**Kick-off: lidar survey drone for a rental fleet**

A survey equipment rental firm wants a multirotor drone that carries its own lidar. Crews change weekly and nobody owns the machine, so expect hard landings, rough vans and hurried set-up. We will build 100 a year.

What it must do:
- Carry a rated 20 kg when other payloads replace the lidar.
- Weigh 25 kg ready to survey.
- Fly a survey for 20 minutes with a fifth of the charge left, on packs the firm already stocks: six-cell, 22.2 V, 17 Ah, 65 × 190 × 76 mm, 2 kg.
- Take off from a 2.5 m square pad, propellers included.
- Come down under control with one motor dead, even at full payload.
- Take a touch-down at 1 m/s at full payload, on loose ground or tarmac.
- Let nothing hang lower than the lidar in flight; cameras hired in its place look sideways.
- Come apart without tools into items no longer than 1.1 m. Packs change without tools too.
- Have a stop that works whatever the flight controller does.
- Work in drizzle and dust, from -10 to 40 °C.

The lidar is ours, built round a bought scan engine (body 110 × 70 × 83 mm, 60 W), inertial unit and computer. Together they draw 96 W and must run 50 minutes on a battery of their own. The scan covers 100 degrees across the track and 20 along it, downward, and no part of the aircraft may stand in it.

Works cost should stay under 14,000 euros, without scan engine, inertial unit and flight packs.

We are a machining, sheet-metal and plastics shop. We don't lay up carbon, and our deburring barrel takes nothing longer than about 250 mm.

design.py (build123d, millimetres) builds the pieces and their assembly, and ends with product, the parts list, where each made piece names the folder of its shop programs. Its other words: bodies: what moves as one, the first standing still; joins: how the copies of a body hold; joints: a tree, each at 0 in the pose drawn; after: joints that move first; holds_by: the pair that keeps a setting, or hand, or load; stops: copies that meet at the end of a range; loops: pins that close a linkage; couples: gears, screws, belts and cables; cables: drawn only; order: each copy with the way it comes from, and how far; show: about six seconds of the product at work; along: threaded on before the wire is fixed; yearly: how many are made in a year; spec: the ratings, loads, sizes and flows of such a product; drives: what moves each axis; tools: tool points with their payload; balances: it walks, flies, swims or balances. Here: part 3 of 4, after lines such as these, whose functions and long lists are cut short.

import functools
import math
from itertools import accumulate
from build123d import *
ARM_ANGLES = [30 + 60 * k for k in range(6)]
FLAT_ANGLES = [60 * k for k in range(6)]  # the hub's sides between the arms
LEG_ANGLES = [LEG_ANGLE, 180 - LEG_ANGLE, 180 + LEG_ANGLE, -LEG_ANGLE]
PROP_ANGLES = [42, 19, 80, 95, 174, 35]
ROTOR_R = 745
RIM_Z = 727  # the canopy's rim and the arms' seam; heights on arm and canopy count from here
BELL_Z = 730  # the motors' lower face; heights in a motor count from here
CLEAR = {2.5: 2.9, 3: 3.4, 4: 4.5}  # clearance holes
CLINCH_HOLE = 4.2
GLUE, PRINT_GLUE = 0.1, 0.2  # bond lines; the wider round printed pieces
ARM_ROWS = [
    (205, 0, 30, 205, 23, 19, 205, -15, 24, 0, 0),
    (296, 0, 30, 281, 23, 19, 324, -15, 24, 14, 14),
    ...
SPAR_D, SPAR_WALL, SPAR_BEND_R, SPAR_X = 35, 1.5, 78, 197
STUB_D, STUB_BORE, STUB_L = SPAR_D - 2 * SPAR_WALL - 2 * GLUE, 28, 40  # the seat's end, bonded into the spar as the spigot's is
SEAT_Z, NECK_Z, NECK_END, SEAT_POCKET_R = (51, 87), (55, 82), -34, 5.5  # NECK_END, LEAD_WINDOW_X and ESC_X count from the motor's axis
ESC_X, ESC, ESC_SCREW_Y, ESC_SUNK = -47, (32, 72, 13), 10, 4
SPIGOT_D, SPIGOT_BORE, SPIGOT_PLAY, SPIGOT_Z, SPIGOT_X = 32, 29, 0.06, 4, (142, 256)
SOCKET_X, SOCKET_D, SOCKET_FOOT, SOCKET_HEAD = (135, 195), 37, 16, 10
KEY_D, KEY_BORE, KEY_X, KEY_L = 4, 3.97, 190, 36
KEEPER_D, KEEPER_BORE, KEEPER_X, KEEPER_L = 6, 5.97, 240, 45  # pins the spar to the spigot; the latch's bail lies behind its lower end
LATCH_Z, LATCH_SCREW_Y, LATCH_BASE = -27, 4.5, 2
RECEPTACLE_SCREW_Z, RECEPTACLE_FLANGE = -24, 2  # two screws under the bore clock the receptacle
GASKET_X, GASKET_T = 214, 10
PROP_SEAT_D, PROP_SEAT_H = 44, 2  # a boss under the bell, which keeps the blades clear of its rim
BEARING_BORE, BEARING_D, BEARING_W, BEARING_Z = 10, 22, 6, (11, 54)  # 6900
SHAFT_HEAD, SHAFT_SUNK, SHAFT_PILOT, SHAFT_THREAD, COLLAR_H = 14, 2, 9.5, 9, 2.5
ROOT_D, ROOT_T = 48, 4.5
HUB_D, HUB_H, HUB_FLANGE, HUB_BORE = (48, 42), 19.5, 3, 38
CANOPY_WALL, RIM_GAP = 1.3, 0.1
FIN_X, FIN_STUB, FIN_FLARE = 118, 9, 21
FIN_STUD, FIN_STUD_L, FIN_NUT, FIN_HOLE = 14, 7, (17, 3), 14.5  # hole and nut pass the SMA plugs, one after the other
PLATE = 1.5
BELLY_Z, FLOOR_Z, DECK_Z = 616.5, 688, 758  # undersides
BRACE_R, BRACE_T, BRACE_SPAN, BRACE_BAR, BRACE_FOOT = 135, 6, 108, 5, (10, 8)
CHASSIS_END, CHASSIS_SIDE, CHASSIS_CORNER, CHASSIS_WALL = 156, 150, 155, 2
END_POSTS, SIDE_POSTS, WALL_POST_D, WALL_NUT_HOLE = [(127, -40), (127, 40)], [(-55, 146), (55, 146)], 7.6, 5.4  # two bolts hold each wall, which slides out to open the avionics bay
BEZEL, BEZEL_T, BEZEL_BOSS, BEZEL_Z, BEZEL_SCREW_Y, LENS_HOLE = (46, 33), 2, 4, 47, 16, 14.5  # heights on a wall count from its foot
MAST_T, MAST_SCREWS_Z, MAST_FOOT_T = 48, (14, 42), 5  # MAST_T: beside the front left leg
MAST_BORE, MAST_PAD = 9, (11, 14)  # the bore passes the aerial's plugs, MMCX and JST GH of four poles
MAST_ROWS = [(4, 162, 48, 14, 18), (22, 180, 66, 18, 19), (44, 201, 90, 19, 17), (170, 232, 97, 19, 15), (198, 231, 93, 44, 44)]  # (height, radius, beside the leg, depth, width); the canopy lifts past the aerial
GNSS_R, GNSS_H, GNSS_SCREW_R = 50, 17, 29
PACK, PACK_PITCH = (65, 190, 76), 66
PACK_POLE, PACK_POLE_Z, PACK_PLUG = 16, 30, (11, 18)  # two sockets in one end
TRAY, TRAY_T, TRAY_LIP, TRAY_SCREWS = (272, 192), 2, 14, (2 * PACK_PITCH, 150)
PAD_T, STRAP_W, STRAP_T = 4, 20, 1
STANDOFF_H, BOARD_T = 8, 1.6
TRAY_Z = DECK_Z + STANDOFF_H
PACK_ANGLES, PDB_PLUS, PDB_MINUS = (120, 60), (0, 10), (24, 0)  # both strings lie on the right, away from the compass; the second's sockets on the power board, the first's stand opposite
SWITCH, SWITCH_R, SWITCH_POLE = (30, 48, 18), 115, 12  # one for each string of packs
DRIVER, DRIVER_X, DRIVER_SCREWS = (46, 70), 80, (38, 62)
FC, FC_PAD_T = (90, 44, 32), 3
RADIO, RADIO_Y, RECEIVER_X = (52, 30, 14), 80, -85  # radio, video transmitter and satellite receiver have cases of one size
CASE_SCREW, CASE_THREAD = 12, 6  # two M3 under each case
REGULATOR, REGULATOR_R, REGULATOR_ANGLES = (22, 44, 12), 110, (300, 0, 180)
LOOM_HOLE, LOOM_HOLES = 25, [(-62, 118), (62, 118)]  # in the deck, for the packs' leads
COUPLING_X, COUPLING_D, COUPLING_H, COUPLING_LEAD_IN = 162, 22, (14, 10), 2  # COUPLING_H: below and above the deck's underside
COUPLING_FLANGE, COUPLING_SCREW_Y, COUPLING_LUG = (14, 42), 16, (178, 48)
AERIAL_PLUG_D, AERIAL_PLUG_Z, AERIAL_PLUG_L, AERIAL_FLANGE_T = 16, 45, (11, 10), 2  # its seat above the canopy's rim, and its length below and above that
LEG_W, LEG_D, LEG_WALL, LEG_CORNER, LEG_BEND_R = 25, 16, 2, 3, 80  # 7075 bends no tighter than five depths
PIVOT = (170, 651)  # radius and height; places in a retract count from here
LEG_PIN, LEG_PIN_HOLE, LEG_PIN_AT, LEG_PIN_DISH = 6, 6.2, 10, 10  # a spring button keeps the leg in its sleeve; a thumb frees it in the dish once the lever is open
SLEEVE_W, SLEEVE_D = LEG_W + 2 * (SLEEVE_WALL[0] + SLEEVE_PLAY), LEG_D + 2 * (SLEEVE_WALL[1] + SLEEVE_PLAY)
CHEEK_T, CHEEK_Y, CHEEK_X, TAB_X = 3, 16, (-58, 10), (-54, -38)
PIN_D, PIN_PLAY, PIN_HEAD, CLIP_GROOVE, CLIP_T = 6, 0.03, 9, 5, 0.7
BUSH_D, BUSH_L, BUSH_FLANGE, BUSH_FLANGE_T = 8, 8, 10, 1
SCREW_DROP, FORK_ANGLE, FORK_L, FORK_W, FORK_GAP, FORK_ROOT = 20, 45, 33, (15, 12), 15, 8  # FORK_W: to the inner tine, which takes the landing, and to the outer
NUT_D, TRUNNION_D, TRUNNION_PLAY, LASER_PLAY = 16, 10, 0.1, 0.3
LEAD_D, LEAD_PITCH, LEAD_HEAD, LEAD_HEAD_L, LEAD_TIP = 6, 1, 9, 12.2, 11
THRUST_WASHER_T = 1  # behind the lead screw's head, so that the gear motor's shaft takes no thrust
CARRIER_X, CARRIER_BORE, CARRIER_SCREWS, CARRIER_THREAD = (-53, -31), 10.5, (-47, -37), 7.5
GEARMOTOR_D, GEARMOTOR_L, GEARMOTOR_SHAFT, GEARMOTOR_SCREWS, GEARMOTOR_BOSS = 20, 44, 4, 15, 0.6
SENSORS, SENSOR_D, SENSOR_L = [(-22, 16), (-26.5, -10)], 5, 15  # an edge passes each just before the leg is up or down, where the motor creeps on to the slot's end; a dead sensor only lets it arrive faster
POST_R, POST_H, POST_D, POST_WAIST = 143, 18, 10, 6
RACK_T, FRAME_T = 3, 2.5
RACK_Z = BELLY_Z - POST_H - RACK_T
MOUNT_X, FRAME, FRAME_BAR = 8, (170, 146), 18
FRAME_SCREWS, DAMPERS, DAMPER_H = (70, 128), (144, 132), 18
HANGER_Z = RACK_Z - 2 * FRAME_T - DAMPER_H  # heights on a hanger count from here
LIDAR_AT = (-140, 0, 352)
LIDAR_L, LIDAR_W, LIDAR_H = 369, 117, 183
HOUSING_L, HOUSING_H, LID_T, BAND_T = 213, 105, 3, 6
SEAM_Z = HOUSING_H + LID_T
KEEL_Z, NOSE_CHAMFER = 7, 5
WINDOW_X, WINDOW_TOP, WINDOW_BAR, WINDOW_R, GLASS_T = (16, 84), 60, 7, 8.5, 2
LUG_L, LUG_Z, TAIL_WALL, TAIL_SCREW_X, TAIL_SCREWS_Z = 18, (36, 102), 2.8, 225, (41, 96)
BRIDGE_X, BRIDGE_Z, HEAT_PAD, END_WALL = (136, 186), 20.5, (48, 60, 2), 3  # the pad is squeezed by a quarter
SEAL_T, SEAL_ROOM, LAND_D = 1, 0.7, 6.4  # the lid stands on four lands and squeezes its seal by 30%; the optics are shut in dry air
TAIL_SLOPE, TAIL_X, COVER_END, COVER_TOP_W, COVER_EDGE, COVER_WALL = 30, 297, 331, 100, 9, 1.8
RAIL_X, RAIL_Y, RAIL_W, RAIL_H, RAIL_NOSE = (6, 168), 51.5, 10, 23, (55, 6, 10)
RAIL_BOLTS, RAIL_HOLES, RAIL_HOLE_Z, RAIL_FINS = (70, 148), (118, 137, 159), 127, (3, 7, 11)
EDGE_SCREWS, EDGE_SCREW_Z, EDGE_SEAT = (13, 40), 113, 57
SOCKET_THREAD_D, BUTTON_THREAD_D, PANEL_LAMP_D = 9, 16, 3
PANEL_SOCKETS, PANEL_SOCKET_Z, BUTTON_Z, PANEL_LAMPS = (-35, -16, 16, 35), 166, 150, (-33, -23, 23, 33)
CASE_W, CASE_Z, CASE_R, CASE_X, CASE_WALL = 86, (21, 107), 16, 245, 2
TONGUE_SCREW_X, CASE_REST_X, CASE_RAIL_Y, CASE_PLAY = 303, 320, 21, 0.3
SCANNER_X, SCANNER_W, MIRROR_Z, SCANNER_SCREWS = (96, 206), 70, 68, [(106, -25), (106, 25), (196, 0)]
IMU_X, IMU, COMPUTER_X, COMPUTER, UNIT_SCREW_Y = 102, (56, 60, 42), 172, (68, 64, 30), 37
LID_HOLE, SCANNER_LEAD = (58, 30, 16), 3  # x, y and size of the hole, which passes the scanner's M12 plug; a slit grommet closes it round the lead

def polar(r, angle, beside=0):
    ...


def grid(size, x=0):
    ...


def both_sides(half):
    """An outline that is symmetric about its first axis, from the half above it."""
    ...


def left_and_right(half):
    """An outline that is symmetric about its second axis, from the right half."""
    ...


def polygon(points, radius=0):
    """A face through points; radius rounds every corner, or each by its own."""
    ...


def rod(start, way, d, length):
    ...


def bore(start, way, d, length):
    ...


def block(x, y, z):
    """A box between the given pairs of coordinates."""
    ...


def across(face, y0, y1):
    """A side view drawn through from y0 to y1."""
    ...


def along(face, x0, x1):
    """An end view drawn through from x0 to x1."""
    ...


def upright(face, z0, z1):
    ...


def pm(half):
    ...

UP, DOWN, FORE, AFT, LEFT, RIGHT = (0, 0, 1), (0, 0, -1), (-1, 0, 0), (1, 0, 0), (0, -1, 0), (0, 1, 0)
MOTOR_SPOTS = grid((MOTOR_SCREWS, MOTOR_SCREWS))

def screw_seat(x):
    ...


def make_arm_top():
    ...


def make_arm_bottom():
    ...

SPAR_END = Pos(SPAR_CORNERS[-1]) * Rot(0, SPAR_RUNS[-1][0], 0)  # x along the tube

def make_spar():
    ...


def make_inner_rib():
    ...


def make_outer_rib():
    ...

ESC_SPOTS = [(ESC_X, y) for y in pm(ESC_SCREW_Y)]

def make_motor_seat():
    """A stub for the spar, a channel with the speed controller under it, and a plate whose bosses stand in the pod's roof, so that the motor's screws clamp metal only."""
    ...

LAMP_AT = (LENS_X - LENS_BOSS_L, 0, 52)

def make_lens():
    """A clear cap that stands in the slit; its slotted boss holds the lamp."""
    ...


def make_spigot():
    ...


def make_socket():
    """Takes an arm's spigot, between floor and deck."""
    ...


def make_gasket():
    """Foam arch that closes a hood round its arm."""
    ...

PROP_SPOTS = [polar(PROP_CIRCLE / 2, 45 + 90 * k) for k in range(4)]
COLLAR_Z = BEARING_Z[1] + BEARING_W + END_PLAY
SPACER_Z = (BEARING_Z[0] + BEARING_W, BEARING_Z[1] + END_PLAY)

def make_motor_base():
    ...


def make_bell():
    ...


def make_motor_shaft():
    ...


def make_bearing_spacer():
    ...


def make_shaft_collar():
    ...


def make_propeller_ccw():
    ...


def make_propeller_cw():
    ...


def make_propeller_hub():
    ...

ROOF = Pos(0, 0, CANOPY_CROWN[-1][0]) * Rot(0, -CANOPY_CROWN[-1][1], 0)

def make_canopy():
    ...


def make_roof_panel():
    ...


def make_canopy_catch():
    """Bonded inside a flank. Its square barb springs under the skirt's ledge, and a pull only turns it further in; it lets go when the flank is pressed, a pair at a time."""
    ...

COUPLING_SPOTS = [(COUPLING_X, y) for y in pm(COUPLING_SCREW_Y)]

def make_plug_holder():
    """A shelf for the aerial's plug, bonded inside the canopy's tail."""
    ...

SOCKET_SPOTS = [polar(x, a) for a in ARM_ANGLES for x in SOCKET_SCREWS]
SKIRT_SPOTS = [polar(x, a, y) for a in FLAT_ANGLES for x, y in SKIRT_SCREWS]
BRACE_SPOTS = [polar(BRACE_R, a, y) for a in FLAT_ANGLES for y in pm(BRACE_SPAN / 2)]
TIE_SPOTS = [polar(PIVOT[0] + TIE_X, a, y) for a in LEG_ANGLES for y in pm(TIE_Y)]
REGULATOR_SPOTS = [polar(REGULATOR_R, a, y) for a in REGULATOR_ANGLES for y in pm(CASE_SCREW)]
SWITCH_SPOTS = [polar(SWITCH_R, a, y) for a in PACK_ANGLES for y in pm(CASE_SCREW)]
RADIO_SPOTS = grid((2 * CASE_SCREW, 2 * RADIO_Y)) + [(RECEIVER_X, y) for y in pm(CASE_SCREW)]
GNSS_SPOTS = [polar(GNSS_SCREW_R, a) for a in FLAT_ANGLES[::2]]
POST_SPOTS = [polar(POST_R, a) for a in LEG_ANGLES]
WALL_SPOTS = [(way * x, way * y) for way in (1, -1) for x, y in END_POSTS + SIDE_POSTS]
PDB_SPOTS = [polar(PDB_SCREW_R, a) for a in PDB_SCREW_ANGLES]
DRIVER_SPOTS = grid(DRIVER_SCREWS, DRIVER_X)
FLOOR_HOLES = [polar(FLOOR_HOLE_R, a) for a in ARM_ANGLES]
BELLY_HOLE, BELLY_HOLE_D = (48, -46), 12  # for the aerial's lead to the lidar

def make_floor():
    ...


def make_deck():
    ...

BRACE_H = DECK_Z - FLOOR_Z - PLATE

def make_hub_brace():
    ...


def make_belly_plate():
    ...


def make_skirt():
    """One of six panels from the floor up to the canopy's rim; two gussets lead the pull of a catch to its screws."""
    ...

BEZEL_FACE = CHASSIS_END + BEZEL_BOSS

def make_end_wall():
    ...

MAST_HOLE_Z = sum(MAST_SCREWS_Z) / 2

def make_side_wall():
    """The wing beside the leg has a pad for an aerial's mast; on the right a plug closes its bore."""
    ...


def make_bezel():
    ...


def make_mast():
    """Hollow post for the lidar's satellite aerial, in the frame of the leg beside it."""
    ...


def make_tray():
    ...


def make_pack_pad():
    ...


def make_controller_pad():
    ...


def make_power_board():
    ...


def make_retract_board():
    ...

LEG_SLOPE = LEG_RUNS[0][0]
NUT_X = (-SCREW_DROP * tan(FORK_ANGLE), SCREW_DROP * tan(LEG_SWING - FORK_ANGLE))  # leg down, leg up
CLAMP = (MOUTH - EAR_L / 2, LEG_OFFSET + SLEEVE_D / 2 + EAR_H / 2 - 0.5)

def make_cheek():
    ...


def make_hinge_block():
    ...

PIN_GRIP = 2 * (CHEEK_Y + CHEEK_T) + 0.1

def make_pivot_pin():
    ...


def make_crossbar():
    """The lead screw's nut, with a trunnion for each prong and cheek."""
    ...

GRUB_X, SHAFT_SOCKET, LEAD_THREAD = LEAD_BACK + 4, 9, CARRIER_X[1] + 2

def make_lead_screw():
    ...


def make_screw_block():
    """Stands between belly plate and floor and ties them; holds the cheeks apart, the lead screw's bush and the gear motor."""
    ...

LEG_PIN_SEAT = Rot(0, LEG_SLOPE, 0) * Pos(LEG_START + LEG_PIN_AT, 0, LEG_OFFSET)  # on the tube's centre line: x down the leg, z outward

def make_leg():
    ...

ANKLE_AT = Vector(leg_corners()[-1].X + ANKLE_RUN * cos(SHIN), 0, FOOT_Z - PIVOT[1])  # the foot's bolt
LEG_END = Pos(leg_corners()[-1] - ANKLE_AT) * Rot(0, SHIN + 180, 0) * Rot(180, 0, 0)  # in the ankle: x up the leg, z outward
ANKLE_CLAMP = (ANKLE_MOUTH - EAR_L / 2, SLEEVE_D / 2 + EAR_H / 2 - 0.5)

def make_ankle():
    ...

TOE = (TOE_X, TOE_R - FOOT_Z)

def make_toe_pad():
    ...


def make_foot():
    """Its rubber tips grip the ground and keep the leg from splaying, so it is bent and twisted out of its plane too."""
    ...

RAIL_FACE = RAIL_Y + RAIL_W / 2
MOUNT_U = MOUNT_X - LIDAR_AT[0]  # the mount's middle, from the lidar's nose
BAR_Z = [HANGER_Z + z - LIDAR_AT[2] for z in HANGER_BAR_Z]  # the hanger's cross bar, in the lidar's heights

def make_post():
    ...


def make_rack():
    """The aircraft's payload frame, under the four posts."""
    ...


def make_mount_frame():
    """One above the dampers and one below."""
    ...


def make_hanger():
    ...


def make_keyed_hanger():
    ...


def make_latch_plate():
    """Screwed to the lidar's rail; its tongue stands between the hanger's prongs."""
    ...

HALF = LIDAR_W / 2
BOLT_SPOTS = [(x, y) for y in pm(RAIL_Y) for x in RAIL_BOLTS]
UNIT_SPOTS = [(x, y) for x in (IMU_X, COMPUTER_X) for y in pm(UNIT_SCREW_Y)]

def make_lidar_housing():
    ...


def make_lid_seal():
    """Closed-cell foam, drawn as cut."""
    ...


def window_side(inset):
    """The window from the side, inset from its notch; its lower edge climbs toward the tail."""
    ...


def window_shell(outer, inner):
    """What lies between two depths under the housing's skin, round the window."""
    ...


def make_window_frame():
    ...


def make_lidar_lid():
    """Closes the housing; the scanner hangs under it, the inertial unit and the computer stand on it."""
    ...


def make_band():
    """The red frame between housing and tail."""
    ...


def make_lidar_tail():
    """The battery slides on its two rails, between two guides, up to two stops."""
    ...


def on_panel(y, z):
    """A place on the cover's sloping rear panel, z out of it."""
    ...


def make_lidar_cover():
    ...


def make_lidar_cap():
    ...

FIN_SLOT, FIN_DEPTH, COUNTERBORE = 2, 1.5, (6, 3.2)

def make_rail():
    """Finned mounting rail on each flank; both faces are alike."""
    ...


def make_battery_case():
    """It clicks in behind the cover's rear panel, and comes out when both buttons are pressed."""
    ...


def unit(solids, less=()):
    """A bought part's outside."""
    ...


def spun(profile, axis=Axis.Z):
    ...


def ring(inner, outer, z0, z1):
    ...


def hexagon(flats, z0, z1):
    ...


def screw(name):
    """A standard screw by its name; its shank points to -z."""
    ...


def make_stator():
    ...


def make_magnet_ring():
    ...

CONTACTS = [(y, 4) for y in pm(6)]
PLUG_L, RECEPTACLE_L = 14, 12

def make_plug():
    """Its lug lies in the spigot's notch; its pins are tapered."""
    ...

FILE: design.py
def make_receptacle():
    """Its sprung contacts float 0.4 each way, behind funnels."""
    deep = SPIGOT_X[0] - SOCKET_X[0] - 0.3
    ear = block((-RECEPTACLE_FLANGE, 0), pm(SOCKET_FOOT / 2), (RECEPTACLE_SCREW_Z - 4, 0))
    body = [rod((0, 0, 0), AFT, SPIGOT_D - 0.1, deep), rod((0, 0, 0), FORE, SPIGOT_D + 3, RECEPTACLE_FLANGE), rod((0, 0, 0), FORE, 24, RECEPTACLE_L), ear]
    ways = [solid for y, z in CONTACTS for solid in (rod((deep, y, z), FORE, 4.8, 10), Solid.make_cone(3.4, 2.4, 1.5, Plane((deep, y, z), z_dir=FORE)))]
    return unit(body, [*ways, block((0, deep), pm(6.4), (-9.4, -3.6)), *(rod((0, y, RECEPTACLE_SCREW_Z), FORE, 3.2, RECEPTACLE_FLANGE) for y in pm(LATCH_SCREW_Y))])


def make_arm_latch():
    """Its flange is screwed to the socket; its bail lies behind the arm's keeper."""
    keel, keeper = ARM_ROWS[0][7] - LATCH_Z, KEEPER_X + KEEPER_D / 2 - SOCKET_X[1]
    lever = across(polygon([(0, -5), (22, -5), (34, -1), (34, 6), (0, 6)]), -8.5, 8.5) - block((LATCH_BASE, 40), pm(7.4), (-3.6, 4.5))
    bail = upright(polygon(both_sides([(18, 10.5), (keeper + 3.3, 10.5)]), 3), 5, keel - 1.5) - block((34, keeper + 0.02), pm(8), (0, keel))
    return unit([lever, bail], [rod((0, y, 0), AFT, 3.2, LATCH_BASE) for y in pm(LATCH_SCREW_Y)])


def make_lamp():
    return unit([rod((0, 0, 0), UP, 5.8, 1), rod((0, 0, 0), UP, 5, 6.1), Solid.make_sphere(2.5, Plane.XY.offset(6.1), angle1=0), block(pm(1.5), pm(0.25), (-4, 0))])


def make_esc():
    """It hangs from z = 0, fins down."""
    length, width, height = ESC
    fins = [block(pm(length / 2), (y - 1, y + 1), (-height, 3 - height)) for y in range(-32, 33, 4)]
    fixing = [solid for y in pm(ESC_SCREW_Y) for solid in (rod((0, y, 0), DOWN, CLEAR[3], height), rod((0, y, -height), UP, 6, ESC_SUNK))]
    return unit([block(pm(length / 2), pm(width / 2), (-height, 0))], fins + fixing)


def make_gear_motor():
    body = [rod((0, 0, 0), FORE, GEARMOTOR_D, GEARMOTOR_L), rod((0, 0, 0), AFT, 7, GEARMOTOR_BOSS)]
    return unit(body, [rod((1, 0, 0), FORE, GEARMOTOR_SHAFT + 0.04, 9), *(rod((0, 0, z), FORE, 2.5, 4.5) for z in pm(GEARMOTOR_SCREWS / 2))])


def make_gear_motor_shaft():
    return unit([rod((-7.95, 0, 0), AFT, GEARMOTOR_SHAFT - 0.01, 18)], [block((2, 11), pm(3), (1.5, 3))])


def make_clamp_lever():
    """A cam lever on an M3 stud."""
    return unit([rod((0, 0, 0), DOWN, 3, SLEEVE_W - 0.6), rod((0, 0, 0), UP, 7, 2), rod((-4, 0, 5.5), AFT, 8, 8), block(pm(3), (-15, 0), (7, 9.4))])


def make_pack():
    with BuildPart() as pack:
        Box(*PACK, align=(Align.CENTER, Align.CENTER, Align.MIN))
        fillet(pack.edges().filter_by(Axis.Y), 4)
        for x in pm(PACK_POLE):
            bore((x, PACK[1] / 2, PACK_POLE_Z), LEFT, 7, 12)
    return pack.part


def make_pack_plug():
    return unit([rod((0, 0, 0), RIGHT, *PACK_PLUG), rod((0, 0, 0), LEFT, 7.04, 11)], [rod((0, 0.5, 0), RIGHT, 6.7, PACK_PLUG[1])])


def grommet(hole, wall, lip):
    return unit([ring(hole - 2 * lip, hole, 0, wall), *(ring(hole - 2 * lip, hole + 4, z, z + 1.5) for z in (-1.5, wall))])


def make_slit_grommet():
    """A ring with a thin diaphragm round the lead; its lower lip snaps through the lid."""
    hole = LID_HOLE[2]
    return unit([ring(hole - 3, hole, 0, LID_T), ring(hole - 3, hole + 2, -1, 0), ring(hole - 3, hole + 4, LID_T, LID_T + 1.5), ring(SCANNER_LEAD, hole - 3, LID_T + 0.7, LID_T + 1.5)])


def coupling_flange(low, top):
    return block(pm(COUPLING_FLANGE[0] / 2), pm(COUPLING_FLANGE[1] / 2), (low, top))


def make_coupling():
    """Its contacts float 1.5 each way, behind a funnel."""
    (below, above), r = COUPLING_H, AERIAL_PLUG_D / 2 + 0.1
    cup = spun([(0, -below), (COUPLING_D / 2, -below), (COUPLING_D / 2, above), (r + COUPLING_LEAD_IN, above), (r, above - COUPLING_LEAD_IN), (r, 2), (0, 2)])
    return unit([cup, coupling_flange(-CASE_THREAD, 0)], [rod((0, y, 0), DOWN, 3, CASE_THREAD) for y in pm(COUPLING_SCREW_Y)])


def make_aerial_plug():
    (below, above), r = AERIAL_PLUG_L, AERIAL_PLUG_D / 2
    nose = spun([(0, -below), (r - 1, -below), (r, 1 - below), (r, above), (0, above)])
    return unit([nose, coupling_flange(-AERIAL_FLANGE_T, 0)], [rod((0, y, 0), DOWN, CLEAR[3], AERIAL_FLANGE_T) for y in pm(COUPLING_SCREW_Y)])


def make_leg_pin():
    """A button on a hairpin spring, which stands between the tube's walls."""
    wall, t, length = LEG_D / 2 - LEG_WALL, 0.5, 26
    hairpin = [(-4.5, wall), (6, wall), (length, 1.5), (length, -1.5), (-2, -wall - 0.2), (-2, t - wall - 0.2), (length - t, t - 1.5), (length - t, 1.5 - t), (6, wall - t), (-4.5, wall - t)]
    top = SLEEVE_D / 2 + 1.5
    button = spun([(0, wall - t), (LEG_PIN / 2, wall - t), (LEG_PIN / 2, top - 1.5), (LEG_PIN / 2 - 1.5, top), (0, top)])
    return unit([across(polygon(hairpin), -4, 4), button])


def ring_nut(d, flats, high):
    return unit([hexagon(flats, -COVER_WALL - high, -COVER_WALL)], [rod((0, 0, 0), DOWN, d, 9)])


PACK_X, PACK_Z = [(k - 1.5) * PACK_PITCH for k in range(4)], TRAY_Z + TRAY_T + PAD_T


def make_strap():
    def loop(grow):
        y, pack = TRAY[1] / 2 + grow, PACK[1] / 2 + grow
        return polygon(left_and_right([(y, TRAY_Z - grow), (y, PACK_Z), (pack, PACK_Z + 10), (pack, PACK_Z + PACK[2] + grow)]), [r * grow for r in (1, 0, 0, 1, 1, 0, 0, 1)])

    return unit([along(loop(STRAP_T), *pm(STRAP_W / 2))], [along(loop(0), *pm(STRAP_W))])


RADIO_THREADS, REGULATOR_THREADS = [(x, 0) for x in pm(CASE_SCREW)], [(0, y) for y in pm(CASE_SCREW)]


def case_with(size, top, tapped=()):
    """A flat electronics case with a smaller one on it."""
    cases = [block(pm(size[0] / 2), pm(size[1] / 2), (0, size[2] - top[2])), block(pm(top[0] / 2), pm(top[1] / 2), (0, size[2]))]
    return unit(cases, [rod((x, y, 0), UP, 3, CASE_THREAD) for x, y in tapped])


def make_wall_unit(depth):
    """Camera or arming button: a barrel through the bezel, and a tapped flange behind the wall."""
    face = CHASSIS_WALL + BEZEL_BOSS + BEZEL_T
    body = [block(pm(BEZEL_SCREW_Y + 4), pm(9), (-4, 0)), block(pm(10), pm(9), (-depth, 0)), rod((0, 0, 0), UP, LENS_HOLE - 0.5, face + 1.5)]
    return unit(body, [rod((0, 0, face + 0.5), UP, 10, 2), *(rod((x, 0, 0), DOWN, 3, 4) for x in pm(BEZEL_SCREW_Y))])


def make_gnss_aerial():
    with BuildPart() as aerial:
        extrude(polygon([polar(GNSS_R + 1, a) for a in FLAT_ANGLES], 8), GNSS_H - 3)
        chamfer(aerial.edges().group_by(Axis.Z)[-1], 1.5)
        extrude(polygon([polar(GNSS_R - 8, a) for a in FLAT_ANGLES], 8), GNSS_H)
        for x, y in GNSS_SPOTS:
            bore((x, y, 0), UP, 3, CASE_THREAD)
    return aerial.part


def make_fin_aerial():
    rows = [(0, 2, 27, 17), (5, 1, 28, 18), (14, 6, 22, 13), (22, 12, 15, 7), (25, 15, 9, 3)]  # (height, middle, half length, half width)
    fin = Solid.make_loft([Wire([Edge.make_ellipse(a, b, Plane((x, 0, FIN_STUB + z)))]) for z, x, a, b in rows])
    stub = spun([(0, 0), (FIN_FLARE / 2, 0), (FIN_FLARE / 2, 0.6), (7, 1.8), (5.5, 4), (5.5, FIN_STUB + 1), (0, FIN_STUB + 1)])
    return unit([fin, stub, rod((0, 0, 0), DOWN, FIN_STUD, FIN_STUD_L)])


def make_damper():
    """Two clamp bars with four loops of wire rope between them."""
    bars = [block(pm(12), pm(5), z) for z in ((0, 6), (DAMPER_H - 6, DAMPER_H))]
    loops = [Solid.make_torus(DAMPER_H / 2 - 2, 0.9, Plane((x, y, DAMPER_H / 2), z_dir=AFT)) for x, y in ((-9.5, 3), (-5.5, -3), (5.5, -3), (9.5, 3))]
    return unit(bars + loops, [rod((0, 0, 0), UP, 4, DAMPER_H)])


def make_rotary_latch():
    """Drawn from the side, z out of the latch plate; its hook lies over the hanger's bar."""
    z, top = RAIL_HOLE_Z, BAR_Z[1]
    plate = polygon(left_and_right([(0, z - 2), (17, z - 8), (18, z + 6), (9, z + 18), (9, top + 1.5)]), [8, 5, 8, 10, 0, 0, 10, 8, 5])
    hook = [block(pm(9), (top, top + 1.5), (-FRAME_T - 1.6, 1.5)), block(pm(9), (top - 3, top), (-FRAME_T - 1.6, -FRAME_T - 0.1))]
    return unit([upright(plate, 0, 1.5), *hook, rod((0, z + 14, 0), UP, 12, 4), rod((0, z + 14, 0), UP, 6, 6)], [rod((x - MOUNT_U, z, 0), UP, 3.2, 2) for x in RAIL_HOLES[1:]])


def make_scanner():
    x0, x1 = SCANNER_X
    body = [along(polygon(left_and_right([(SCANNER_W / 2, 22), (SCANNER_W / 2, HOUSING_H)]), 4), x0, x1), rod((x0, 0, MIRROR_Z), FORE, 26, 14), rod((x0, 0, MIRROR_Z - 26), FORE, 22, 6)]
    return unit(body, [rod((x0 - 14, 0, MIRROR_Z), AFT, 8.04, 20), *(rod((x, y, HOUSING_H), DOWN, 4, 9) for x, y in SCANNER_SCREWS)])


def make_mirror():
    facets = Solid.make_loft([Wire.make_rect(w, w, Plane.YZ.offset(x)) for x, w in ((34, 48), (42, 48), (62, 12))], ruled=True)
    return unit([facets, rod((60, 0, 0), AFT, 8, SCANNER_X[0] - 54.05)])


def make_lid_unit(size, fins=0):
    """Inertial unit or computer, with an ear on each side."""
    length, width, height = size
    ears = block(pm(5), pm(UNIT_SCREW_Y + 4), (0, 3))
    slots = [block(pm(length / 2), (y - 1.2, y + 1.2), (height - fins, height)) for y in (*range(-12, 13, 4), -28, -24, 24, 28) if fins]
    tapped = [rod((x, x, height), DOWN, 3, 6) for x in pm(16) if fins]
    return unit([block(pm(length / 2), pm(width / 2), (0, height)), ears], slots + tapped + [rod((0, y, 0), UP, CLEAR[3], 3) for y in pm(UNIT_SCREW_Y)])


def make_fan():
    frame = upright(polygon(both_sides([(-20, 20), (20, 20)]), 3), 0, 10) - rod((0, 0, 0), UP, 37, 10)
    blades = [block((8, 19), pm(0.5), (1, 9)).rotate(Axis.X.located(Pos(0, 0, 5)), 40).rotate(Axis.Z, a) for a in FLAT_ANGLES]
    return unit([frame, rod((0, 0, 1), UP, 20, 8), *blades], [rod((x, x, 0), UP, CLEAR[3], 10) for x in pm(16)])


def make_window():
    return unit([window_shell(2, 2 + GLASS_T) & across(window_side(WINDOW_BAR + PRINT_GLUE)[0], *pm(LIDAR_W))])


def panel_part(d, head, high, deep):
    return spun([(0, -deep), (d / 2, -deep), (d / 2, 0), (head / 2, 0), (head / 2, high - 0.5), (head / 2 - 0.5, high), (0, high)])


CELLS_AT, CELLS_L = (CASE_X + 37, 0, CASE_Z[0] + 10 + GLUE), 68
CELL_PLUG_Z, CELL_PLUG_L = 40, 10


def make_cells():
    with BuildPart() as cells:
        with BuildSketch(Plane.YZ):
            with Locations((0, 28.5)):
                RectangleRounded(76, 57, 9)
        extrude(amount=CELLS_L / 2, both=True)
        for y in pm(2.5):
            bore((-CELLS_L / 2, y, CELL_PLUG_Z), AFT, 2, 6)
    return cells.part


def make_cell_plug():
    return unit([block((-CELL_PLUG_L, 0), pm(5.1), pm(2.6)), *(rod((0, y, 0), AFT, 2.03, 5) for y in pm(2.5))], [rod((-0.5, y, 0), FORE, 2.7, CELL_PLUG_L) for y in pm(2.5)])


# ---------------------------------------------------------------- assembly

ARMS = [Rot(0, 0, a) * Pos(0, 0, RIM_Z) for a in ARM_ANGLES]
MOTORS = [Rot(0, 0, a) * Pos(ROTOR_R, 0, BELL_Z) for a in ARM_ANGLES]
ROTORS = [motor * Rot(0, 0, stop - a) for motor, stop, a in zip(MOTORS, PROP_ANGLES, ARM_ANGLES)]
RETRACTS = [Rot(0, 0, a) * Pos(PIVOT[0], 0, PIVOT[1]) for a in LEG_ANGLES]
HINGES = [retract * Rot(0, LEG_SLOPE, 0) for retract in RETRACTS]
DRIVES = [retract * Pos(0, 0, -SCREW_DROP) for retract in RETRACTS]
ANKLES = [retract * Pos(ANKLE_AT) for retract in RETRACTS]
FEET = [ankle * Plane.YZ.location for ankle in ANKLES]
WALLS = [Rot(0, 0, a) * Pos(0, 0, BELLY_Z + PLATE) for a in (180, 0)]
BEZELS = [wall * Plane.YZ.location * Pos(0, BEZEL_Z, BEZEL_FACE) for wall in WALLS]
BEHIND_WALL = Pos(0, 0, -BEZEL_BOSS - CHASSIS_WALL)
MAST = Rot(0, 0, LEG_ANGLES[2]) * Pos(0, 0, BELLY_Z + PLATE)
CANOPY = Pos(0, 0, RIM_Z)
FIN = CANOPY * ROOF * Pos(FIN_X, 0, 0)
LIDAR = Pos(*LIDAR_AT)
FLANKS = [Pos(MOUNT_X, 0, 0) * Rot(0, 0, a) for a in (0, 180)]
SEAT = Pos(ROTOR_R, 0, 0)
SWITCHES = [Rot(0, 0, a) * Pos(SWITCH_R, 0, FLOOR_Z + PLATE) for a in PACK_ANGLES]
PACKS = [Pos(x, 0, PACK_Z) for x in PACK_X]
PROPS = [rotor * Pos(0, 0, -PROP_SEAT_H) for rotor in ROTORS]
COUPLING, AERIAL_PLUG = Pos(COUPLING_X, 0, DECK_Z), CANOPY * Pos(COUPLING_X, 0, AERIAL_PLUG_Z)
GNSS = MAST * Pos(*MAST_ROWS[-1][1:3], MAST_ROWS[-1][0])
PANEL_HOLES, BUTTON = [on_panel(y, PANEL_SOCKET_Z).location for y in PANEL_SOCKETS], on_panel(0, BUTTON_Z).location
CELL_PLUG = LIDAR * Pos(*CELLS_AT) * Pos(-CELLS_L / 2, 0, CELL_PLUG_Z)
FLOOR_TOP, BELLY_TOP = FLOOR_Z + PLATE, BELLY_Z + PLATE
PDB_Z, DRIVER_Z = FLOOR_Z + STANDOFF_H, BELLY_Z + STANDOFF_H


def facing(point, way):
    """A place whose z points that way."""
    return Plane(point, z_dir=way).location


def level(spots, z, way=UP):
    return [facing((x, y, z), way) for x, y in spots]


def flanks(spots, half):
    """Places on both flanks, pointing out."""
    return [facing((x, way * half, z), (0, way, 0)) for way in (1, -1) for x, z in spots]


def each(frames, places, piece):
    """A copy at each place in each frame."""
    return [frame * place * piece for frame in frames for place in (places if isinstance(places, list) else [places])]


HERE = [Location()]
# Every screw in a metal thread goes in with medium thread locker, but for those in nylon-insert nuts.
SCREWS = {
    "Motor screw": "ISO7380 M4x20", "Collar screw": "ISO7380 M4x8", "Propeller screw": "ISO4762 M3x14", "Socket screw": "ISO7380 M4x8", "Tie screw": "ISO7380 M4x8",
    "Wall bolt": "ISO4762 M4x80", "Controller screw": "ISO4762 M3x14", "Receptacle screw": "ISO7380 M3x8", "Brace screw": "ISO7380 M3x8", "Coupling screw": "ISO7380 M3x6", "Holder screw": "TAPPING 2.9x9.5",
    "Latch screw": "ISO4762 M3x8", "Board screw": "ISO7380 M3x6", "Case screw": "ISO7380 M3x6", "Tray screw": "ISO7380 M3x6", "Skirt screw": "TAPPING 2.9x9.5", "Mast screw": "TAPPING 2.9x13", "Bezel screw": "ISO7380 M3x12",
    "Cheek screw": "ISO7380 M4x8", "Gear motor screw": "ISO4762 M2.5x25", "Grub screw": "ISO4026 M3x3", "Foot bolt": "ISO7380 M4x30",
    "Post screw": "ISO7380 M3x25", "Frame screw": "ISO7380 M4x12", "Upper damper screw": "ISO7380 M4x8", "Lower damper screw": "ISO7380 M4x10",
    "Rail bolt": "ISO4762 M3x30", "Rail screw": "ISO7380 M3x12", "Edge screw": "ISO7380 M3x8", "Tail screw": "ISO7380 M3x8", "Scanner screw": "ISO10642 M4x10", "Unit screw": "ISO4762 M3x6", "Fan screw": "ISO4762 M3x14",
    "Cover screw": "TAPPING 2.9x9.5",
}

if __name__ == "__main__":
    s = {name: screw(size) for name, size in SCREWS.items()}
    bush = spun([(PIN_D / 2 + 0.015, 0), (BUSH_FLANGE / 2, 0), (BUSH_FLANGE / 2, -BUSH_FLANGE_T), (BUSH_D / 2 + 0.015, -BUSH_FLANGE_T), (BUSH_D / 2 + 0.015, -BUSH_L), (PIN_D / 2 + 0.015, -BUSH_L)])
    standoff, lever, mount_frame = ring(3, CLINCH_HOLE, 0, STANDOFF_H), make_clamp_lever(), make_mount_frame()
    lock_nut = unit([hexagon(7, 0, 3.2), rod((0, 0, 0), UP, 6.4, 5)], [rod((0, 0, 0), UP, 4, 5)])
    spigot_end, socket_end = Pos(SPIGOT_X[0], 0, SPIGOT_Z), Pos(SOCKET_X[0], 0, SPIGOT_Z)
    bearings = [Pos(0, 0, z) for z in (BEARING_Z[0], SPACER_Z[1])]
    radio = case_with(RADIO, (30, 22, 3), RADIO_THREADS)
    cheek_out, on_side = CHEEK_Y + CHEEK_T, Plane.XZ.location
    assembly = Compound(children=[
        Pos(0, 0, FLOOR_Z) * make_floor(),  # Floor-1
        Pos(0, 0, DECK_Z) * make_deck(),  # Deck-1
        Pos(0, 0, BELLY_Z) * make_belly_plate(),  # Belly plate-1
        *each(ARMS, Pos(0, 0, SPIGOT_Z), make_socket()),  # Socket
        *each(ARMS, socket_end, make_receptacle()),  # Arm receptacle
        *each(ARMS, [socket_end * facing((-RECEPTACLE_FLANGE, y, RECEPTACLE_SCREW_Z), FORE) for y in pm(LATCH_SCREW_Y)], s["Receptacle screw"]),  # Receptacle screw
        *each(HERE, level(SOCKET_SPOTS, FLOOR_Z, DOWN) + level(SOCKET_SPOTS, DECK_Z + PLATE), s["Socket screw"]),  # Socket screw
        *each([Rot(0, 0, a) for a in FLAT_ANGLES], Pos(BRACE_R, 0, FLOOR_TOP + BRACE_H / 2) * Plane.YZ.location, make_hub_brace()),  # Hub brace
        *each(HERE, level(BRACE_SPOTS, FLOOR_Z, DOWN) + level(BRACE_SPOTS, DECK_Z + PLATE), s["Brace screw"]),  # Brace screw
        *each([Rot(0, 0, a) for a in FLAT_ANGLES], Pos(0, 0, FLOOR_TOP), make_skirt()),  # Skirt
        *each(HERE, level(SKIRT_SPOTS, FLOOR_Z, DOWN), s["Skirt screw"]),  # Skirt screw
        *each(HERE, level(TIE_SPOTS, FLOOR_TOP) + level(TIE_SPOTS, BELLY_Z, DOWN), s["Tie screw"]),  # Tie screw
        *each(HERE, level(FLOOR_HOLES, FLOOR_Z) + level(LOOM_HOLES, DECK_Z), grommet(LOOM_HOLE, PLATE, 2)),  # Loom grommet
        Pos(*BELLY_HOLE, BELLY_Z) * grommet(BELLY_HOLE_D, PLATE, 1.5),  # Belly grommet-1
        *each(WALLS, HERE, make_end_wall()),  # End wall
        *each(WALLS, HERE, make_side_wall()),  # Side wall
        *each(HERE, level(WALL_SPOTS, FLOOR_TOP), unit([ring(4, 7.9, 0, 2), ring(4, WALL_NUT_HOLE, -0.9, 0)])),  # Wall nut
        *each(HERE, level(WALL_SPOTS, BELLY_Z, DOWN), s["Wall bolt"]),  # Wall bolt
        *each(BEZELS, HERE, make_bezel()),  # Bezel
        *each(BEZELS, level([(x, 0) for x in pm(BEZEL_SCREW_Y)], BEZEL_T), s["Bezel screw"]),  # Bezel screw
        BEZELS[0] * BEHIND_WALL * make_wall_unit(18),  # Camera-1
        BEZELS[1] * BEHIND_WALL * make_wall_unit(14),  # Arming button-1
        MAST * make_mast(),  # Mast-1
        Rot(0, 0, 180) * MAST * facing((CHASSIS_CORNER, MAST_T, MAST_HOLE_Z), AFT) * panel_part(MAST_BORE + 0.3, 12, 1, 7),  # Blanking plug-1
        *each([MAST], [facing((CHASSIS_CORNER + MAST_FOOT_T, MAST_T, z), AFT) for z in MAST_SCREWS_Z], s["Mast screw"]),  # Mast screw
        GNSS * make_gnss_aerial(),  # Satellite aerial-1
        *each(HERE, level(PDB_SPOTS, FLOOR_Z) + level(DRIVER_SPOTS, BELLY_Z) + level(grid(TRAY_SCREWS), DECK_Z), standoff),  # Standoff
        Pos(0, 0, PDB_Z) * make_power_board(),  # Power board-1
        Pos(DRIVER_X, 0, DRIVER_Z) * make_retract_board(),  # Retract board-1
        *each(HERE, level(PDB_SPOTS, PDB_Z + BOARD_T) + level(DRIVER_SPOTS, DRIVER_Z + BOARD_T), s["Board screw"]),  # Board screw
        *each([Rot(0, 0, a) for a in REGULATOR_ANGLES], Pos(REGULATOR_R, 0, FLOOR_TOP), case_with(REGULATOR, (16, 24, 3), REGULATOR_THREADS)),  # Regulator
        *each(SWITCHES, HERE, case_with(SWITCH, (SWITCH[0], 36, 4), REGULATOR_THREADS)),  # Main switch
        Pos(0, 0, BELLY_TOP) * make_controller_pad(),  # Controller pad-1
        Pos(0, 0, BELLY_TOP + FC_PAD_T) * case_with(FC, (38, 38, 16)),  # Flight controller-1
        Pos(0, RADIO_Y, BELLY_TOP) * radio,  # Radio-1
        Pos(0, -RADIO_Y, BELLY_TOP) * radio,  # Video transmitter-1
        Pos(RECEIVER_X, 0, BELLY_TOP) * Rot(0, 0, 90) * radio,  # Satellite receiver-1
        COUPLING * make_coupling(),  # Aerial coupling-1
        *each(HERE, level(COUPLING_SPOTS, DECK_Z + PLATE), s["Coupling screw"]),  # Coupling screw
        *each(HERE, level(REGULATOR_SPOTS + SWITCH_SPOTS, FLOOR_Z, DOWN) + level(RADIO_SPOTS, BELLY_Z, DOWN) + [GNSS * place for place in level(GNSS_SPOTS, -2, DOWN)], s["Case screw"]),  # Case screw
        Pos(0, 0, TRAY_Z) * make_tray(),  # Tray-1
        *each(HERE, level(grid(TRAY_SCREWS), TRAY_Z + TRAY_T), s["Tray screw"]),  # Tray screw
        Pos(0, 0, TRAY_Z + TRAY_T) * make_pack_pad(),  # Pack pad-1
        *each(PACKS, HERE, make_pack()),  # Flight pack
        *each(PACKS, [Pos(x, PACK[1] / 2, PACK_POLE_Z) for x in pm(PACK_POLE)], make_pack_plug()),  # Pack plug
        *each(HERE, [Pos(x, 0, 0) for x in PACK_X], make_strap()),  # Strap
        CANOPY * make_canopy(),  # Canopy-1
        CANOPY * ROOF * make_roof_panel(),  # Roof panel-1
        *each([CANOPY], [Rot(0, 0, a) for a in FLAT_ANGLES if a % 180], make_canopy_catch()),  # Canopy catch
        FIN * make_fin_aerial(),  # Fin aerial-1
        FIN * Pos(0, 0, -CANOPY_WALL) * unit([hexagon(FIN_NUT[0], -FIN_NUT[1], 0)], [rod((0, 0, 0), DOWN, FIN_STUD, FIN_NUT[1])]),  # Aerial nut-1
        CANOPY * make_plug_holder(),  # Plug holder-1
        AERIAL_PLUG * make_aerial_plug(),  # Aerial plug-1
        *each([CANOPY], level(COUPLING_SPOTS, AERIAL_PLUG_Z - AERIAL_FLANGE_T, DOWN), s["Holder screw"]),  # Holder screw
        *each(ARMS, HERE, make_arm_bottom()),  # Arm bottom
        *each(ARMS, HERE, make_arm_top()),  # Arm top
        *each(ARMS, HERE, make_spar()),  # Spar
        *each(ARMS, HERE, make_inner_rib()),  # Inner rib
        *each(ARMS, HERE, make_outer_rib()),  # Outer rib
        *each(ARMS, SEAT, make_motor_seat()),  # Motor seat
        *each(ARMS, SPAR_END * facing((-STUB_L / 2, -SPAR_D / 2, 0), RIGHT), unit([rod((0, 0, 0), UP, KEY_D, SPAR_D)])),  # Seat pin
        *each(ARMS, Pos(KEEPER_X, 0, SPIGOT_Z + SPAR_D / 2 - KEEPER_L), unit([rod((0, 0, 0), UP, KEEPER_D, KEEPER_L)])),  # Keeper pin
        *each(ARMS, spigot_end, make_spigot()),  # Spigot
        *each(ARMS, facing((KEY_X, -KEY_L / 2, SPIGOT_Z), RIGHT), unit([rod((0, 0, 0), UP, KEY_D, KEY_L)])),  # Spigot key
        *each(ARMS, spigot_end, make_plug()),  # Arm plug
        *each(ARMS, Plane.YZ.offset(GASKET_X).location, make_gasket()),  # Gasket
        *each(ARMS, Pos(SOCKET_X[1], 0, LATCH_Z), make_arm_latch()),  # Arm latch
        *each(ARMS, [facing((SOCKET_X[1] + LATCH_BASE, y, LATCH_Z), AFT) for y in pm(LATCH_SCREW_Y)], s["Latch screw"]),  # Latch screw
        *each(ARMS, SEAT * Pos(ESC_X, 0, NECK_Z[0]), make_esc()),  # Speed controller
        *each(ARMS, [SEAT * place for place in level(ESC_SPOTS, NECK_Z[0] - ESC[2] + ESC_SUNK, DOWN)], s["Controller screw"]),  # Controller screw
        *each(ARMS, HERE, make_lens()),  # Lens
        *each(ARMS, facing(Vector(LAMP_AT) - Vector(1, 0, 0), AFT), make_lamp()),  # Lamp
        *each(MOTORS, HERE, make_motor_base()),  # Motor base

        *each(MOTORS, HERE, make_stator()),  # Stator
        *each(MOTORS, bearings, ring(14.4, BEARING_D, 0, BEARING_W)),  # Bearing outer ring
        *each(ARMS, [Pos(ROTOR_R + x, y, screw_seat(x)) for x, y in MOTOR_SPOTS], s["Motor screw"]),  # Motor screw
        *each(ROTORS, bearings, ring(BEARING_BORE, 13.8, 0, BEARING_W)),  # Bearing inner ring
        *each(ROTORS, HERE, make_bell()),  # Bell
        *each(ROTORS, HERE, make_magnet_ring()),  # Magnet ring
        *each(ROTORS, HERE, make_motor_shaft()),  # Motor shaft
        *each(ROTORS, Pos(0, 0, SPACER_Z[0]), make_bearing_spacer()),  # Bearing spacer
        *each(ROTORS, Pos(0, 0, COLLAR_Z), make_shaft_collar()),  # Shaft collar
        *each(ROTORS, Pos(0, 0, COLLAR_Z + COLLAR_H), s["Collar screw"]),  # Collar screw
        *each(PROPS[::2], HERE, make_propeller_ccw()),  # Propeller CCW
        *each(PROPS[1::2], HERE, make_propeller_cw()),  # Propeller CW
        *each(PROPS, Pos(0, 0, -ROOT_T), make_propeller_hub()),  # Propeller hub
        *each(PROPS, level(PROP_SPOTS, -ROOT_T - HUB_FLANGE, DOWN), s["Propeller screw"]),  # Propeller screw
        *each(RETRACTS, [Pos(0, y, 0) * on_side for y in (cheek_out, -CHEEK_Y)], make_cheek()),  # Cheek
        *each(DRIVES, HERE, make_screw_block()),  # Screw block
        *each(DRIVES, flanks([(x, 0) for x in CARRIER_SCREWS], cheek_out), s["Cheek screw"]),  # Cheek screw
        *each(DRIVES, facing((CARRIER_X[1] - BUSH_L, 0, 0), FORE), bush),  # Screw bush
        *each(DRIVES, Pos(CARRIER_X[0], 0, 0), make_gear_motor()),  # Gear motor
        *each(DRIVES, Pos(CARRIER_X[0], 0, 0), make_gear_motor_shaft()),  # Gear motor shaft
        *each(DRIVES, [facing((CARRIER_X[1], 0, z), AFT) for z in pm(GEARMOTOR_SCREWS / 2)], s["Gear motor screw"]),  # Gear motor screw
        *each(DRIVES, facing((CARRIER_X[0] + GEARMOTOR_BOSS, 0, 0), AFT), ring(GEARMOTOR_SHAFT + 0.1, LEAD_HEAD, 0, THRUST_WASHER_T)),  # Thrust washer
        *each(DRIVES, HERE, make_lead_screw()),  # Lead screw
        *each(DRIVES, Pos(GRUB_X, 0, LEAD_HEAD / 2), s["Grub screw"]),  # Grub screw
        *each(DRIVES, Pos(NUT_X[0], 0, 0) * on_side, make_crossbar()),  # Crossbar
        *each(RETRACTS, [facing((x, -CHEEK_Y + 0.4, z), LEFT) for x, z in SENSORS], unit([rod((0, 0, 0), UP, SENSOR_D, SENSOR_L), hexagon(7, CHEEK_T + 0.4, CHEEK_T + 2.9)])),  # Limit switch
        *each(RETRACTS, facing((0, cheek_out, 0), LEFT), make_pivot_pin()),  # Pivot pin
        *each(RETRACTS, Pos(0, cheek_out - PIN_GRIP - 0.05, 0) * on_side, unit([ring(CLIP_GROOVE, 11, 0, CLIP_T)], [block((0, 6), pm(2), (0, 1))])),  # Pivot clip
        *each(HINGES, HERE, make_hinge_block()),  # Hinge block
        *each(HINGES, flanks([(0, 0)], SLEEVE_W / 2 + BUSH_FLANGE_T), bush),  # Pivot bush
        *each(HINGES, Plane((CLAMP[0], SLEEVE_W / 2, CLAMP[1]), FORE, RIGHT).location, lever),  # Leg lever
        *each(RETRACTS, HERE, make_leg()),  # Leg
        *each(RETRACTS, LEG_PIN_SEAT, make_leg_pin()),  # Leg pin
        *each(ANKLES, HERE, make_ankle()),  # Ankle
        *each(ANKLES, LEG_END * Plane((ANKLE_CLAMP[0], -SLEEVE_W / 2, ANKLE_CLAMP[1]), AFT, LEFT).location, lever),  # Ankle lever
        *each(ANKLES, LEG_END * facing((ANKLE_CLAMP[0], SLEEVE_W / 2, ANKLE_CLAMP[1]), RIGHT), ring(3, 4, -4, 0)),  # Ankle insert
        *each(FEET, HERE, make_foot()),  # Foot
        *each(FEET, [Rot(0, a, 0) * Pos(*TOE) for a in (0, 180)], make_toe_pad()),  # Toe pad
        *each(ANKLES, facing((SLEEVE_D / 2, 0, 0), AFT), s["Foot bolt"]),  # Foot bolt
        *each(ANKLES, facing((-SLEEVE_D / 2, 0, 0), FORE), lock_nut),  # Foot nut
        *each(HERE, level(POST_SPOTS, BELLY_TOP), unit([ring(3, 6.3, 0, 1.5), ring(3, CLINCH_HOLE, -0.9, 0)])),  # Clinch nut
        *each(HERE, level(POST_SPOTS, BELLY_Z - POST_H), make_post()),  # Post
        *each(HERE, level(POST_SPOTS, RACK_Z, DOWN), s["Post screw"]),  # Post screw
        Pos(0, 0, RACK_Z) * make_rack(),  # Rack-1
        *each(HERE, [Pos(MOUNT_X, 0, z) for z in (RACK_Z - FRAME_T, HANGER_Z)], mount_frame),  # Mount frame
        *each(HERE, level(grid(FRAME_SCREWS, MOUNT_X), RACK_Z - FRAME_T, DOWN), s["Frame screw"]),  # Frame screw
        *each(HERE, level(grid(FRAME_SCREWS, MOUNT_X), RACK_Z + RACK_T), lock_nut),  # Frame nut
        *each(HERE, [Pos(x, y, HANGER_Z + FRAME_T) for x, y in grid(DAMPERS, MOUNT_X)], make_damper()),  # Damper
        *each(HERE, level(grid(DAMPERS, MOUNT_X), RACK_Z), s["Upper damper screw"]),  # Upper damper screw
        *each(HERE, level(grid(DAMPERS, MOUNT_X), HANGER_Z - FRAME_T, DOWN), s["Lower damper screw"]),  # Lower damper screw
        FLANKS[0] * Pos(0, 0, HANGER_Z) * make_keyed_hanger(),  # Keyed hanger-1
        FLANKS[1] * Pos(0, 0, HANGER_Z) * make_hanger(),  # Hanger-1
        *each([LIDAR], [Pos(MOUNT_U, y, 0) * on_side for y in (RAIL_FACE + FRAME_T, -RAIL_FACE)], make_latch_plate()),  # Latch plate
        *each(FLANKS[::-1], Pos(0, -RAIL_FACE - FRAME_T, LIDAR_AT[2]) * on_side, make_rotary_latch()),  # Rotary latch
        *each([LIDAR], flanks([(RAIL_HOLES[0], RAIL_HOLE_Z)], RAIL_FACE + FRAME_T) + flanks([(x, RAIL_HOLE_Z) for x in RAIL_HOLES[1:]], RAIL_FACE + FRAME_T + 1.5), s["Rail screw"]),  # Rail screw
        LIDAR * make_lidar_housing(),  # Lidar housing-1
        LIDAR * make_window_frame(),  # Window frame-1
        LIDAR * make_window(),  # Window-1
        LIDAR * Pos(0, 0, HOUSING_H - SEAL_ROOM) * make_lid_seal(),  # Lid seal-1
        LIDAR * Pos(0, 0, HOUSING_H) * make_lidar_lid(),  # Lidar lid-1
        LIDAR * Pos(*LID_HOLE[:2], HOUSING_H) * make_slit_grommet(),  # Grommet-1
        LIDAR * Pos(sum(BRIDGE_X) / 2, 0, BRIDGE_Z) * unit([block(pm(HEAT_PAD[0] / 2), pm(HEAT_PAD[1] / 2), (0, HEAT_PAD[2]))]),  # Gap pad-1
        LIDAR * make_scanner(),  # Scanner-1
        LIDAR * Pos(0, 0, MIRROR_Z) * make_mirror(),  # Scan mirror-1
        *each([LIDAR], level(SCANNER_SCREWS, SEAM_Z - 0.12), s["Scanner screw"]),  # Scanner screw
        *each([LIDAR], [Pos(0, y, SEAM_Z) for y in (RAIL_Y, -RAIL_Y)], make_rail()),  # Rail
        *each([LIDAR], level(BOLT_SPOTS, SEAM_Z + RAIL_H - COUNTERBORE[1]), s["Rail bolt"]),  # Rail bolt
        LIDAR * Pos(IMU_X, 0, SEAM_Z) * make_lid_unit(IMU),  # Inertial unit-1
        LIDAR * Pos(COMPUTER_X, 0, SEAM_Z) * make_lid_unit(COMPUTER, 12),  # Lidar computer-1
        *each([LIDAR], level(UNIT_SPOTS, SEAM_Z + 3), s["Unit screw"]),  # Unit screw
        LIDAR * Pos(COMPUTER_X, 0, SEAM_Z + COMPUTER[2]) * make_fan(),  # Fan-1
        *each([LIDAR], level([(COMPUTER_X + x, x) for x in pm(16)], SEAM_Z + COMPUTER[2] + 10), s["Fan screw"]),  # Fan screw
        LIDAR * Plane.YZ.offset(HOUSING_L).location * make_band(),  # Band-1
        LIDAR * make_lidar_tail(),  # Lidar tail-1
        *each([LIDAR], flanks([(TAIL_SCREW_X, z) for z in TAIL_SCREWS_Z], HALF - 1.2), s["Tail screw"]),  # Tail screw
        LIDAR * make_lidar_cover(),  # Lidar cover-1
        LIDAR * make_lidar_cap(),  # Lidar cap-1
        *each([LIDAR], flanks([(x, EDGE_SCREW_Z) for x in EDGE_SCREWS], EDGE_SEAT), s["Edge screw"]),  # Edge screw
        LIDAR * facing((TONGUE_SCREW_X, 0, KEEL_Z), DOWN) * s["Cover screw"],  # Cover screw-1
        *each([LIDAR], PANEL_HOLES, panel_part(SOCKET_THREAD_D, 12, 9, 10)),  # Panel socket
        *each([LIDAR], PANEL_HOLES, ring_nut(SOCKET_THREAD_D, 11, 2)),  # Socket nut
        LIDAR * BUTTON * unit([panel_part(BUTTON_THREAD_D, 17, 3, 12), upright(polygon(both_sides([(-10, 10), (10, 10)]), 4), 0, 1.5)]),  # Lidar button-1
        LIDAR * BUTTON * ring_nut(BUTTON_THREAD_D, 19, 3),  # Button nut-1
        *each([LIDAR], [on_panel(y, BUTTON_Z).location for y in PANEL_LAMPS], panel_part(PANEL_LAMP_D, 4.5, 1.2, 7)),  # Panel lamp
        LIDAR * make_battery_case(),  # Battery case-1
        LIDAR * Pos(*CELLS_AT) * make_cells(),  # Lidar cells-1
        CELL_PLUG * make_cell_plug(),  # Cell plug-1
    ])


# ---------------------------------------------------------------- product


def at(frame, *point):
    return [round(v, 3) for v in (frame * Pos(*point)).position]


def way(frame, *direction):
    return [round(v, 5) for v in ((frame * Pos(*direction)).position - frame.position).normalized()]


def nth(name, k, count=1):
    """The copies of a piece that belong to the k-th arm or leg."""
    return [f"{name}-{k * count + j + 1}" for j in range(count)]


def one(name, k):
    return f"{name}-{k + 1}"


def put(copies, direction=None, travel=40, **more):
    step = {"put": [copies] if isinstance(copies, str) else list(copies), **more}
    return {**step, "from": list(direction), "travel": travel} if direction else step


def group(name, *steps):
    return {"group": name, "steps": list(steps)}


def made(material, finish, *names, **more):
    return {name: {"folder": name.lower().replace(" ", "_"), "material": material, "finish": finish, **more} for name in names}


def bought(what, finish, grams, material="ABS", **more):
    return {"bought": what, "finish": finish, "grams": grams, "material": material, **more}


def thread(d, start, end, male=False, pitch=None):
    return {"male": male, "d": d, "pitch": pitch or {2.5: 0.45, 3: 0.5, 4: 0.7, 6: 1}[d], "from": list(start), "to": list(end)}


def under(spots):
    """Tapped holes in a bought case's underside."""
    return [thread(3, (x, y, 0), (x, y, CASE_THREAD)) for x, y in spots]


YELLOW, CARBON, BLACK, ANODISED = "#f7a826 paint", "#262624 plastic", "#1b1b1b plastic", "#1d1d1d anodised"
AL6061, AL7075, AL5052 = "aluminium 6061-T6", "aluminium 7075-T6", "aluminium 5052-H32"
GEAR_MOTOR = "coreless gear motor 20 mm 12 V 0.8 A, 44:1 planetary gearbox, 250 rpm, 0.25 N m, 0.38 N m at 1.2 A"
OUTRUNNER = "frameless outrunner motor kit 8118, 24N28P, 105 rpm/V, 50 V 2600 W"
SCANNER = "laser scanner engine 1550 nm class 1 with brushless mirror motor and encoder, 24 V 60 W"
BUSH = bought("solid bronze bush 6x8x8 with a flange 10x1", "bronze", 2, "phosphor bronze")
LEVER = bought("cam clamp lever with stud M3x29", "stainless steel", 6, "stainless steel 304", threads=[thread(3, (0, 0, -SLEEVE_W / 2), (0, 0, 0.6 - SLEEVE_W), True)])
BRIGHT = ("Motor screw", "Foot bolt", "Edge screw", "Rail screw", "Post screw")
WALL_THREADS = [thread(3, (x, 0, 0), (x, 0, -4)) for x in pm(BEZEL_SCREW_Y)]

PIECES = {
    **made("ASA", YELLOW, "Arm top", "Canopy"),
    **made("ASA", CARBON, "Arm bottom", "Roof panel"),
    **made(AL7075, ANODISED, "Floor", "Deck", "Belly plate", "Socket", "Spigot", "Cheek", "Hinge block"),
    **made(AL7075, "#2f302c anodised", "Rack", "Leg"),
    **made(AL6061, ANODISED, "Spar", "Motor seat", "Screw block", "Motor base", "Shaft collar", "Propeller hub", "Mount frame", "Latch plate", "Lidar housing", "Hub brace", "Foot"),
    **made(AL6061, "#6b6b68 anodised", "Bezel", "Post", "Rail"),
    **made(AL6061, "#d4bd7d anodised", "Bell"),
    **made(AL6061, "aluminium", "Bearing spacer", "Lidar lid"),
    **made(AL5052, ANODISED, "Tray", "Hanger", "Keyed hanger"),
    **made("stainless steel 303", "stainless steel", "Motor shaft"),
    **made("stainless steel 420", "stainless steel", "Pivot pin"),
    **made("stainless steel 420", "stainless steel", "Lead screw", threads=[thread(LEAD_D, (LEAD_THREAD, 0, 0), (LEAD_TIP, 0, 0), True)]),
    **made("phosphor bronze", "bronze", "Crossbar", threads=[thread(LEAD_D, (-NUT_D / 2, 0, 0), (NUT_D / 2, 0, 0))]),
    **made("PA12", BLACK, "Inner rib", "Outer rib", "Skirt", "End wall", "Side wall", "Canopy catch", "Ankle", "Lidar cap", "Lidar tail", "Battery case", "Plug holder"),
    **made("PA12", "#3a3835 plastic", "Mast"),
    **made("PA12", YELLOW, "Lidar cover"),
    **made("PA12", "#b3262c paint", "Window frame", "Band"),
    **made("PC", "clear", "Lens"),
    **made("foam", "black foam", "Gasket", "Pack pad", "Controller pad", "Lid seal"),
    **made("rubber EPDM", "black rubber", "Toe pad"),
    **made("FR4", "green", "Power board", "Retract board"),
    **{name: {"bought": size, **({"finish": "stainless steel"} if name in BRIGHT else {})} for name, size in SCREWS.items()},
    **{name: {"bought": size} for name, size in {
        "Standoff": "STANDOFF M3x8", "Clinch nut": "CLINCH M3", "Wall nut": "CLINCH M4", "Ankle insert": "INSERT M3x4", "Foot nut": "ISO10511 M4", "Frame nut": "ISO10511 M4", "Pivot clip": "DIN6799 5",
        "Spigot key": f"ISO2338 {KEY_D}x{KEY_L}", "Seat pin": f"ISO2338 {KEY_D}x{SPAR_D}", "Keeper pin": f"ISO2338 {KEEPER_D}x{KEEPER_L}", "Bearing outer ring": "BEARING 6900", "Bearing inner ring": "BEARING 6900", "Lamp": "LED 5"}.items()},
    "Stator": bought(OUTRUNNER, "copper", 280, "copper"),  # 23 cm3 of laminations, 168 g; 18 cm3 of coils at 60% copper, 99 g; 5 cm3 of aluminium carrier, 13 g
    "Magnet ring": bought(OUTRUNNER, "blackened steel", 150, "mild steel S235"),  # 10 cm3 of steel, 79 g; 9.4 cm3 of magnets, 71 g
    **{f"Propeller {hand}": bought(f"carbon propeller 28 x 9.2 inch {hand}, balanced, 150 N, 4,500 rpm", CARBON, 105, "carbon fibre") for hand in ("CW", "CCW")},
    "Speed controller": bought("brushless speed controller 12S 50 V 60 A, potted, with lamp output", "aluminium", 70, AL6061),
    "Arm plug": bought("blind-mate plug, 2 x 60 A and 4 signal contacts", "black plastic", 14, "PBT-GF30"),
    "Arm receptacle": bought("floating blind-mate receptacle, 2 x 60 A and 4 signal contacts", "black plastic", 14, "PBT-GF30"),
    "Arm latch": bought("toggle draw latch clip with safety catch, 800 N", "#55554f paint", 16, "stainless steel 304"),
    "Gear motor": bought(GEAR_MOTOR, "steel", 60, "mild steel S235", threads=[thread(2.5, (0, 0, z), (-4.5, 0, z)) for z in pm(GEARMOTOR_SCREWS / 2)]),
    "Gear motor shaft": bought(GEAR_MOTOR, "steel", 2, "steel C45"),
    "Limit switch": bought("inductive proximity sensor M5x0.5, 1.5 mm on all metals, NPN, 10-30 V", "stainless steel", 4, "stainless steel 303", threads=[thread(SENSOR_D, (0, 0, 0), (0, 0, CHEEK_T + 0.4), True, 0.5)]),
    "Thrust washer": bought("bronze thrust washer 4x9x1", "bronze", 0.5, "phosphor bronze"),
    "Screw bush": BUSH, "Pivot bush": BUSH, "Leg lever": LEVER, "Ankle lever": LEVER,
    "Leg pin": bought("tube snap button 6 mm, spring clip of strip 8 x 0.5", "stainless steel", 2.5, "stainless spring steel 301", flexible=True),
    "Flight pack": bought("lithium-polymer battery pack 6S 22.2 V 17 Ah 15C with protection, 150 A fuse and thermistor", "#2c3e58 plastic", 2000),
    "Pack plug": bought("single-pole anti-spark plug 7 mm, 150 A", "#b3262c plastic", 7, "PA6"),  # plus and minus are keyed differently
    "Strap": bought("hook-and-loop strap 20 x 600", "black fabric", 10, "fabric"),
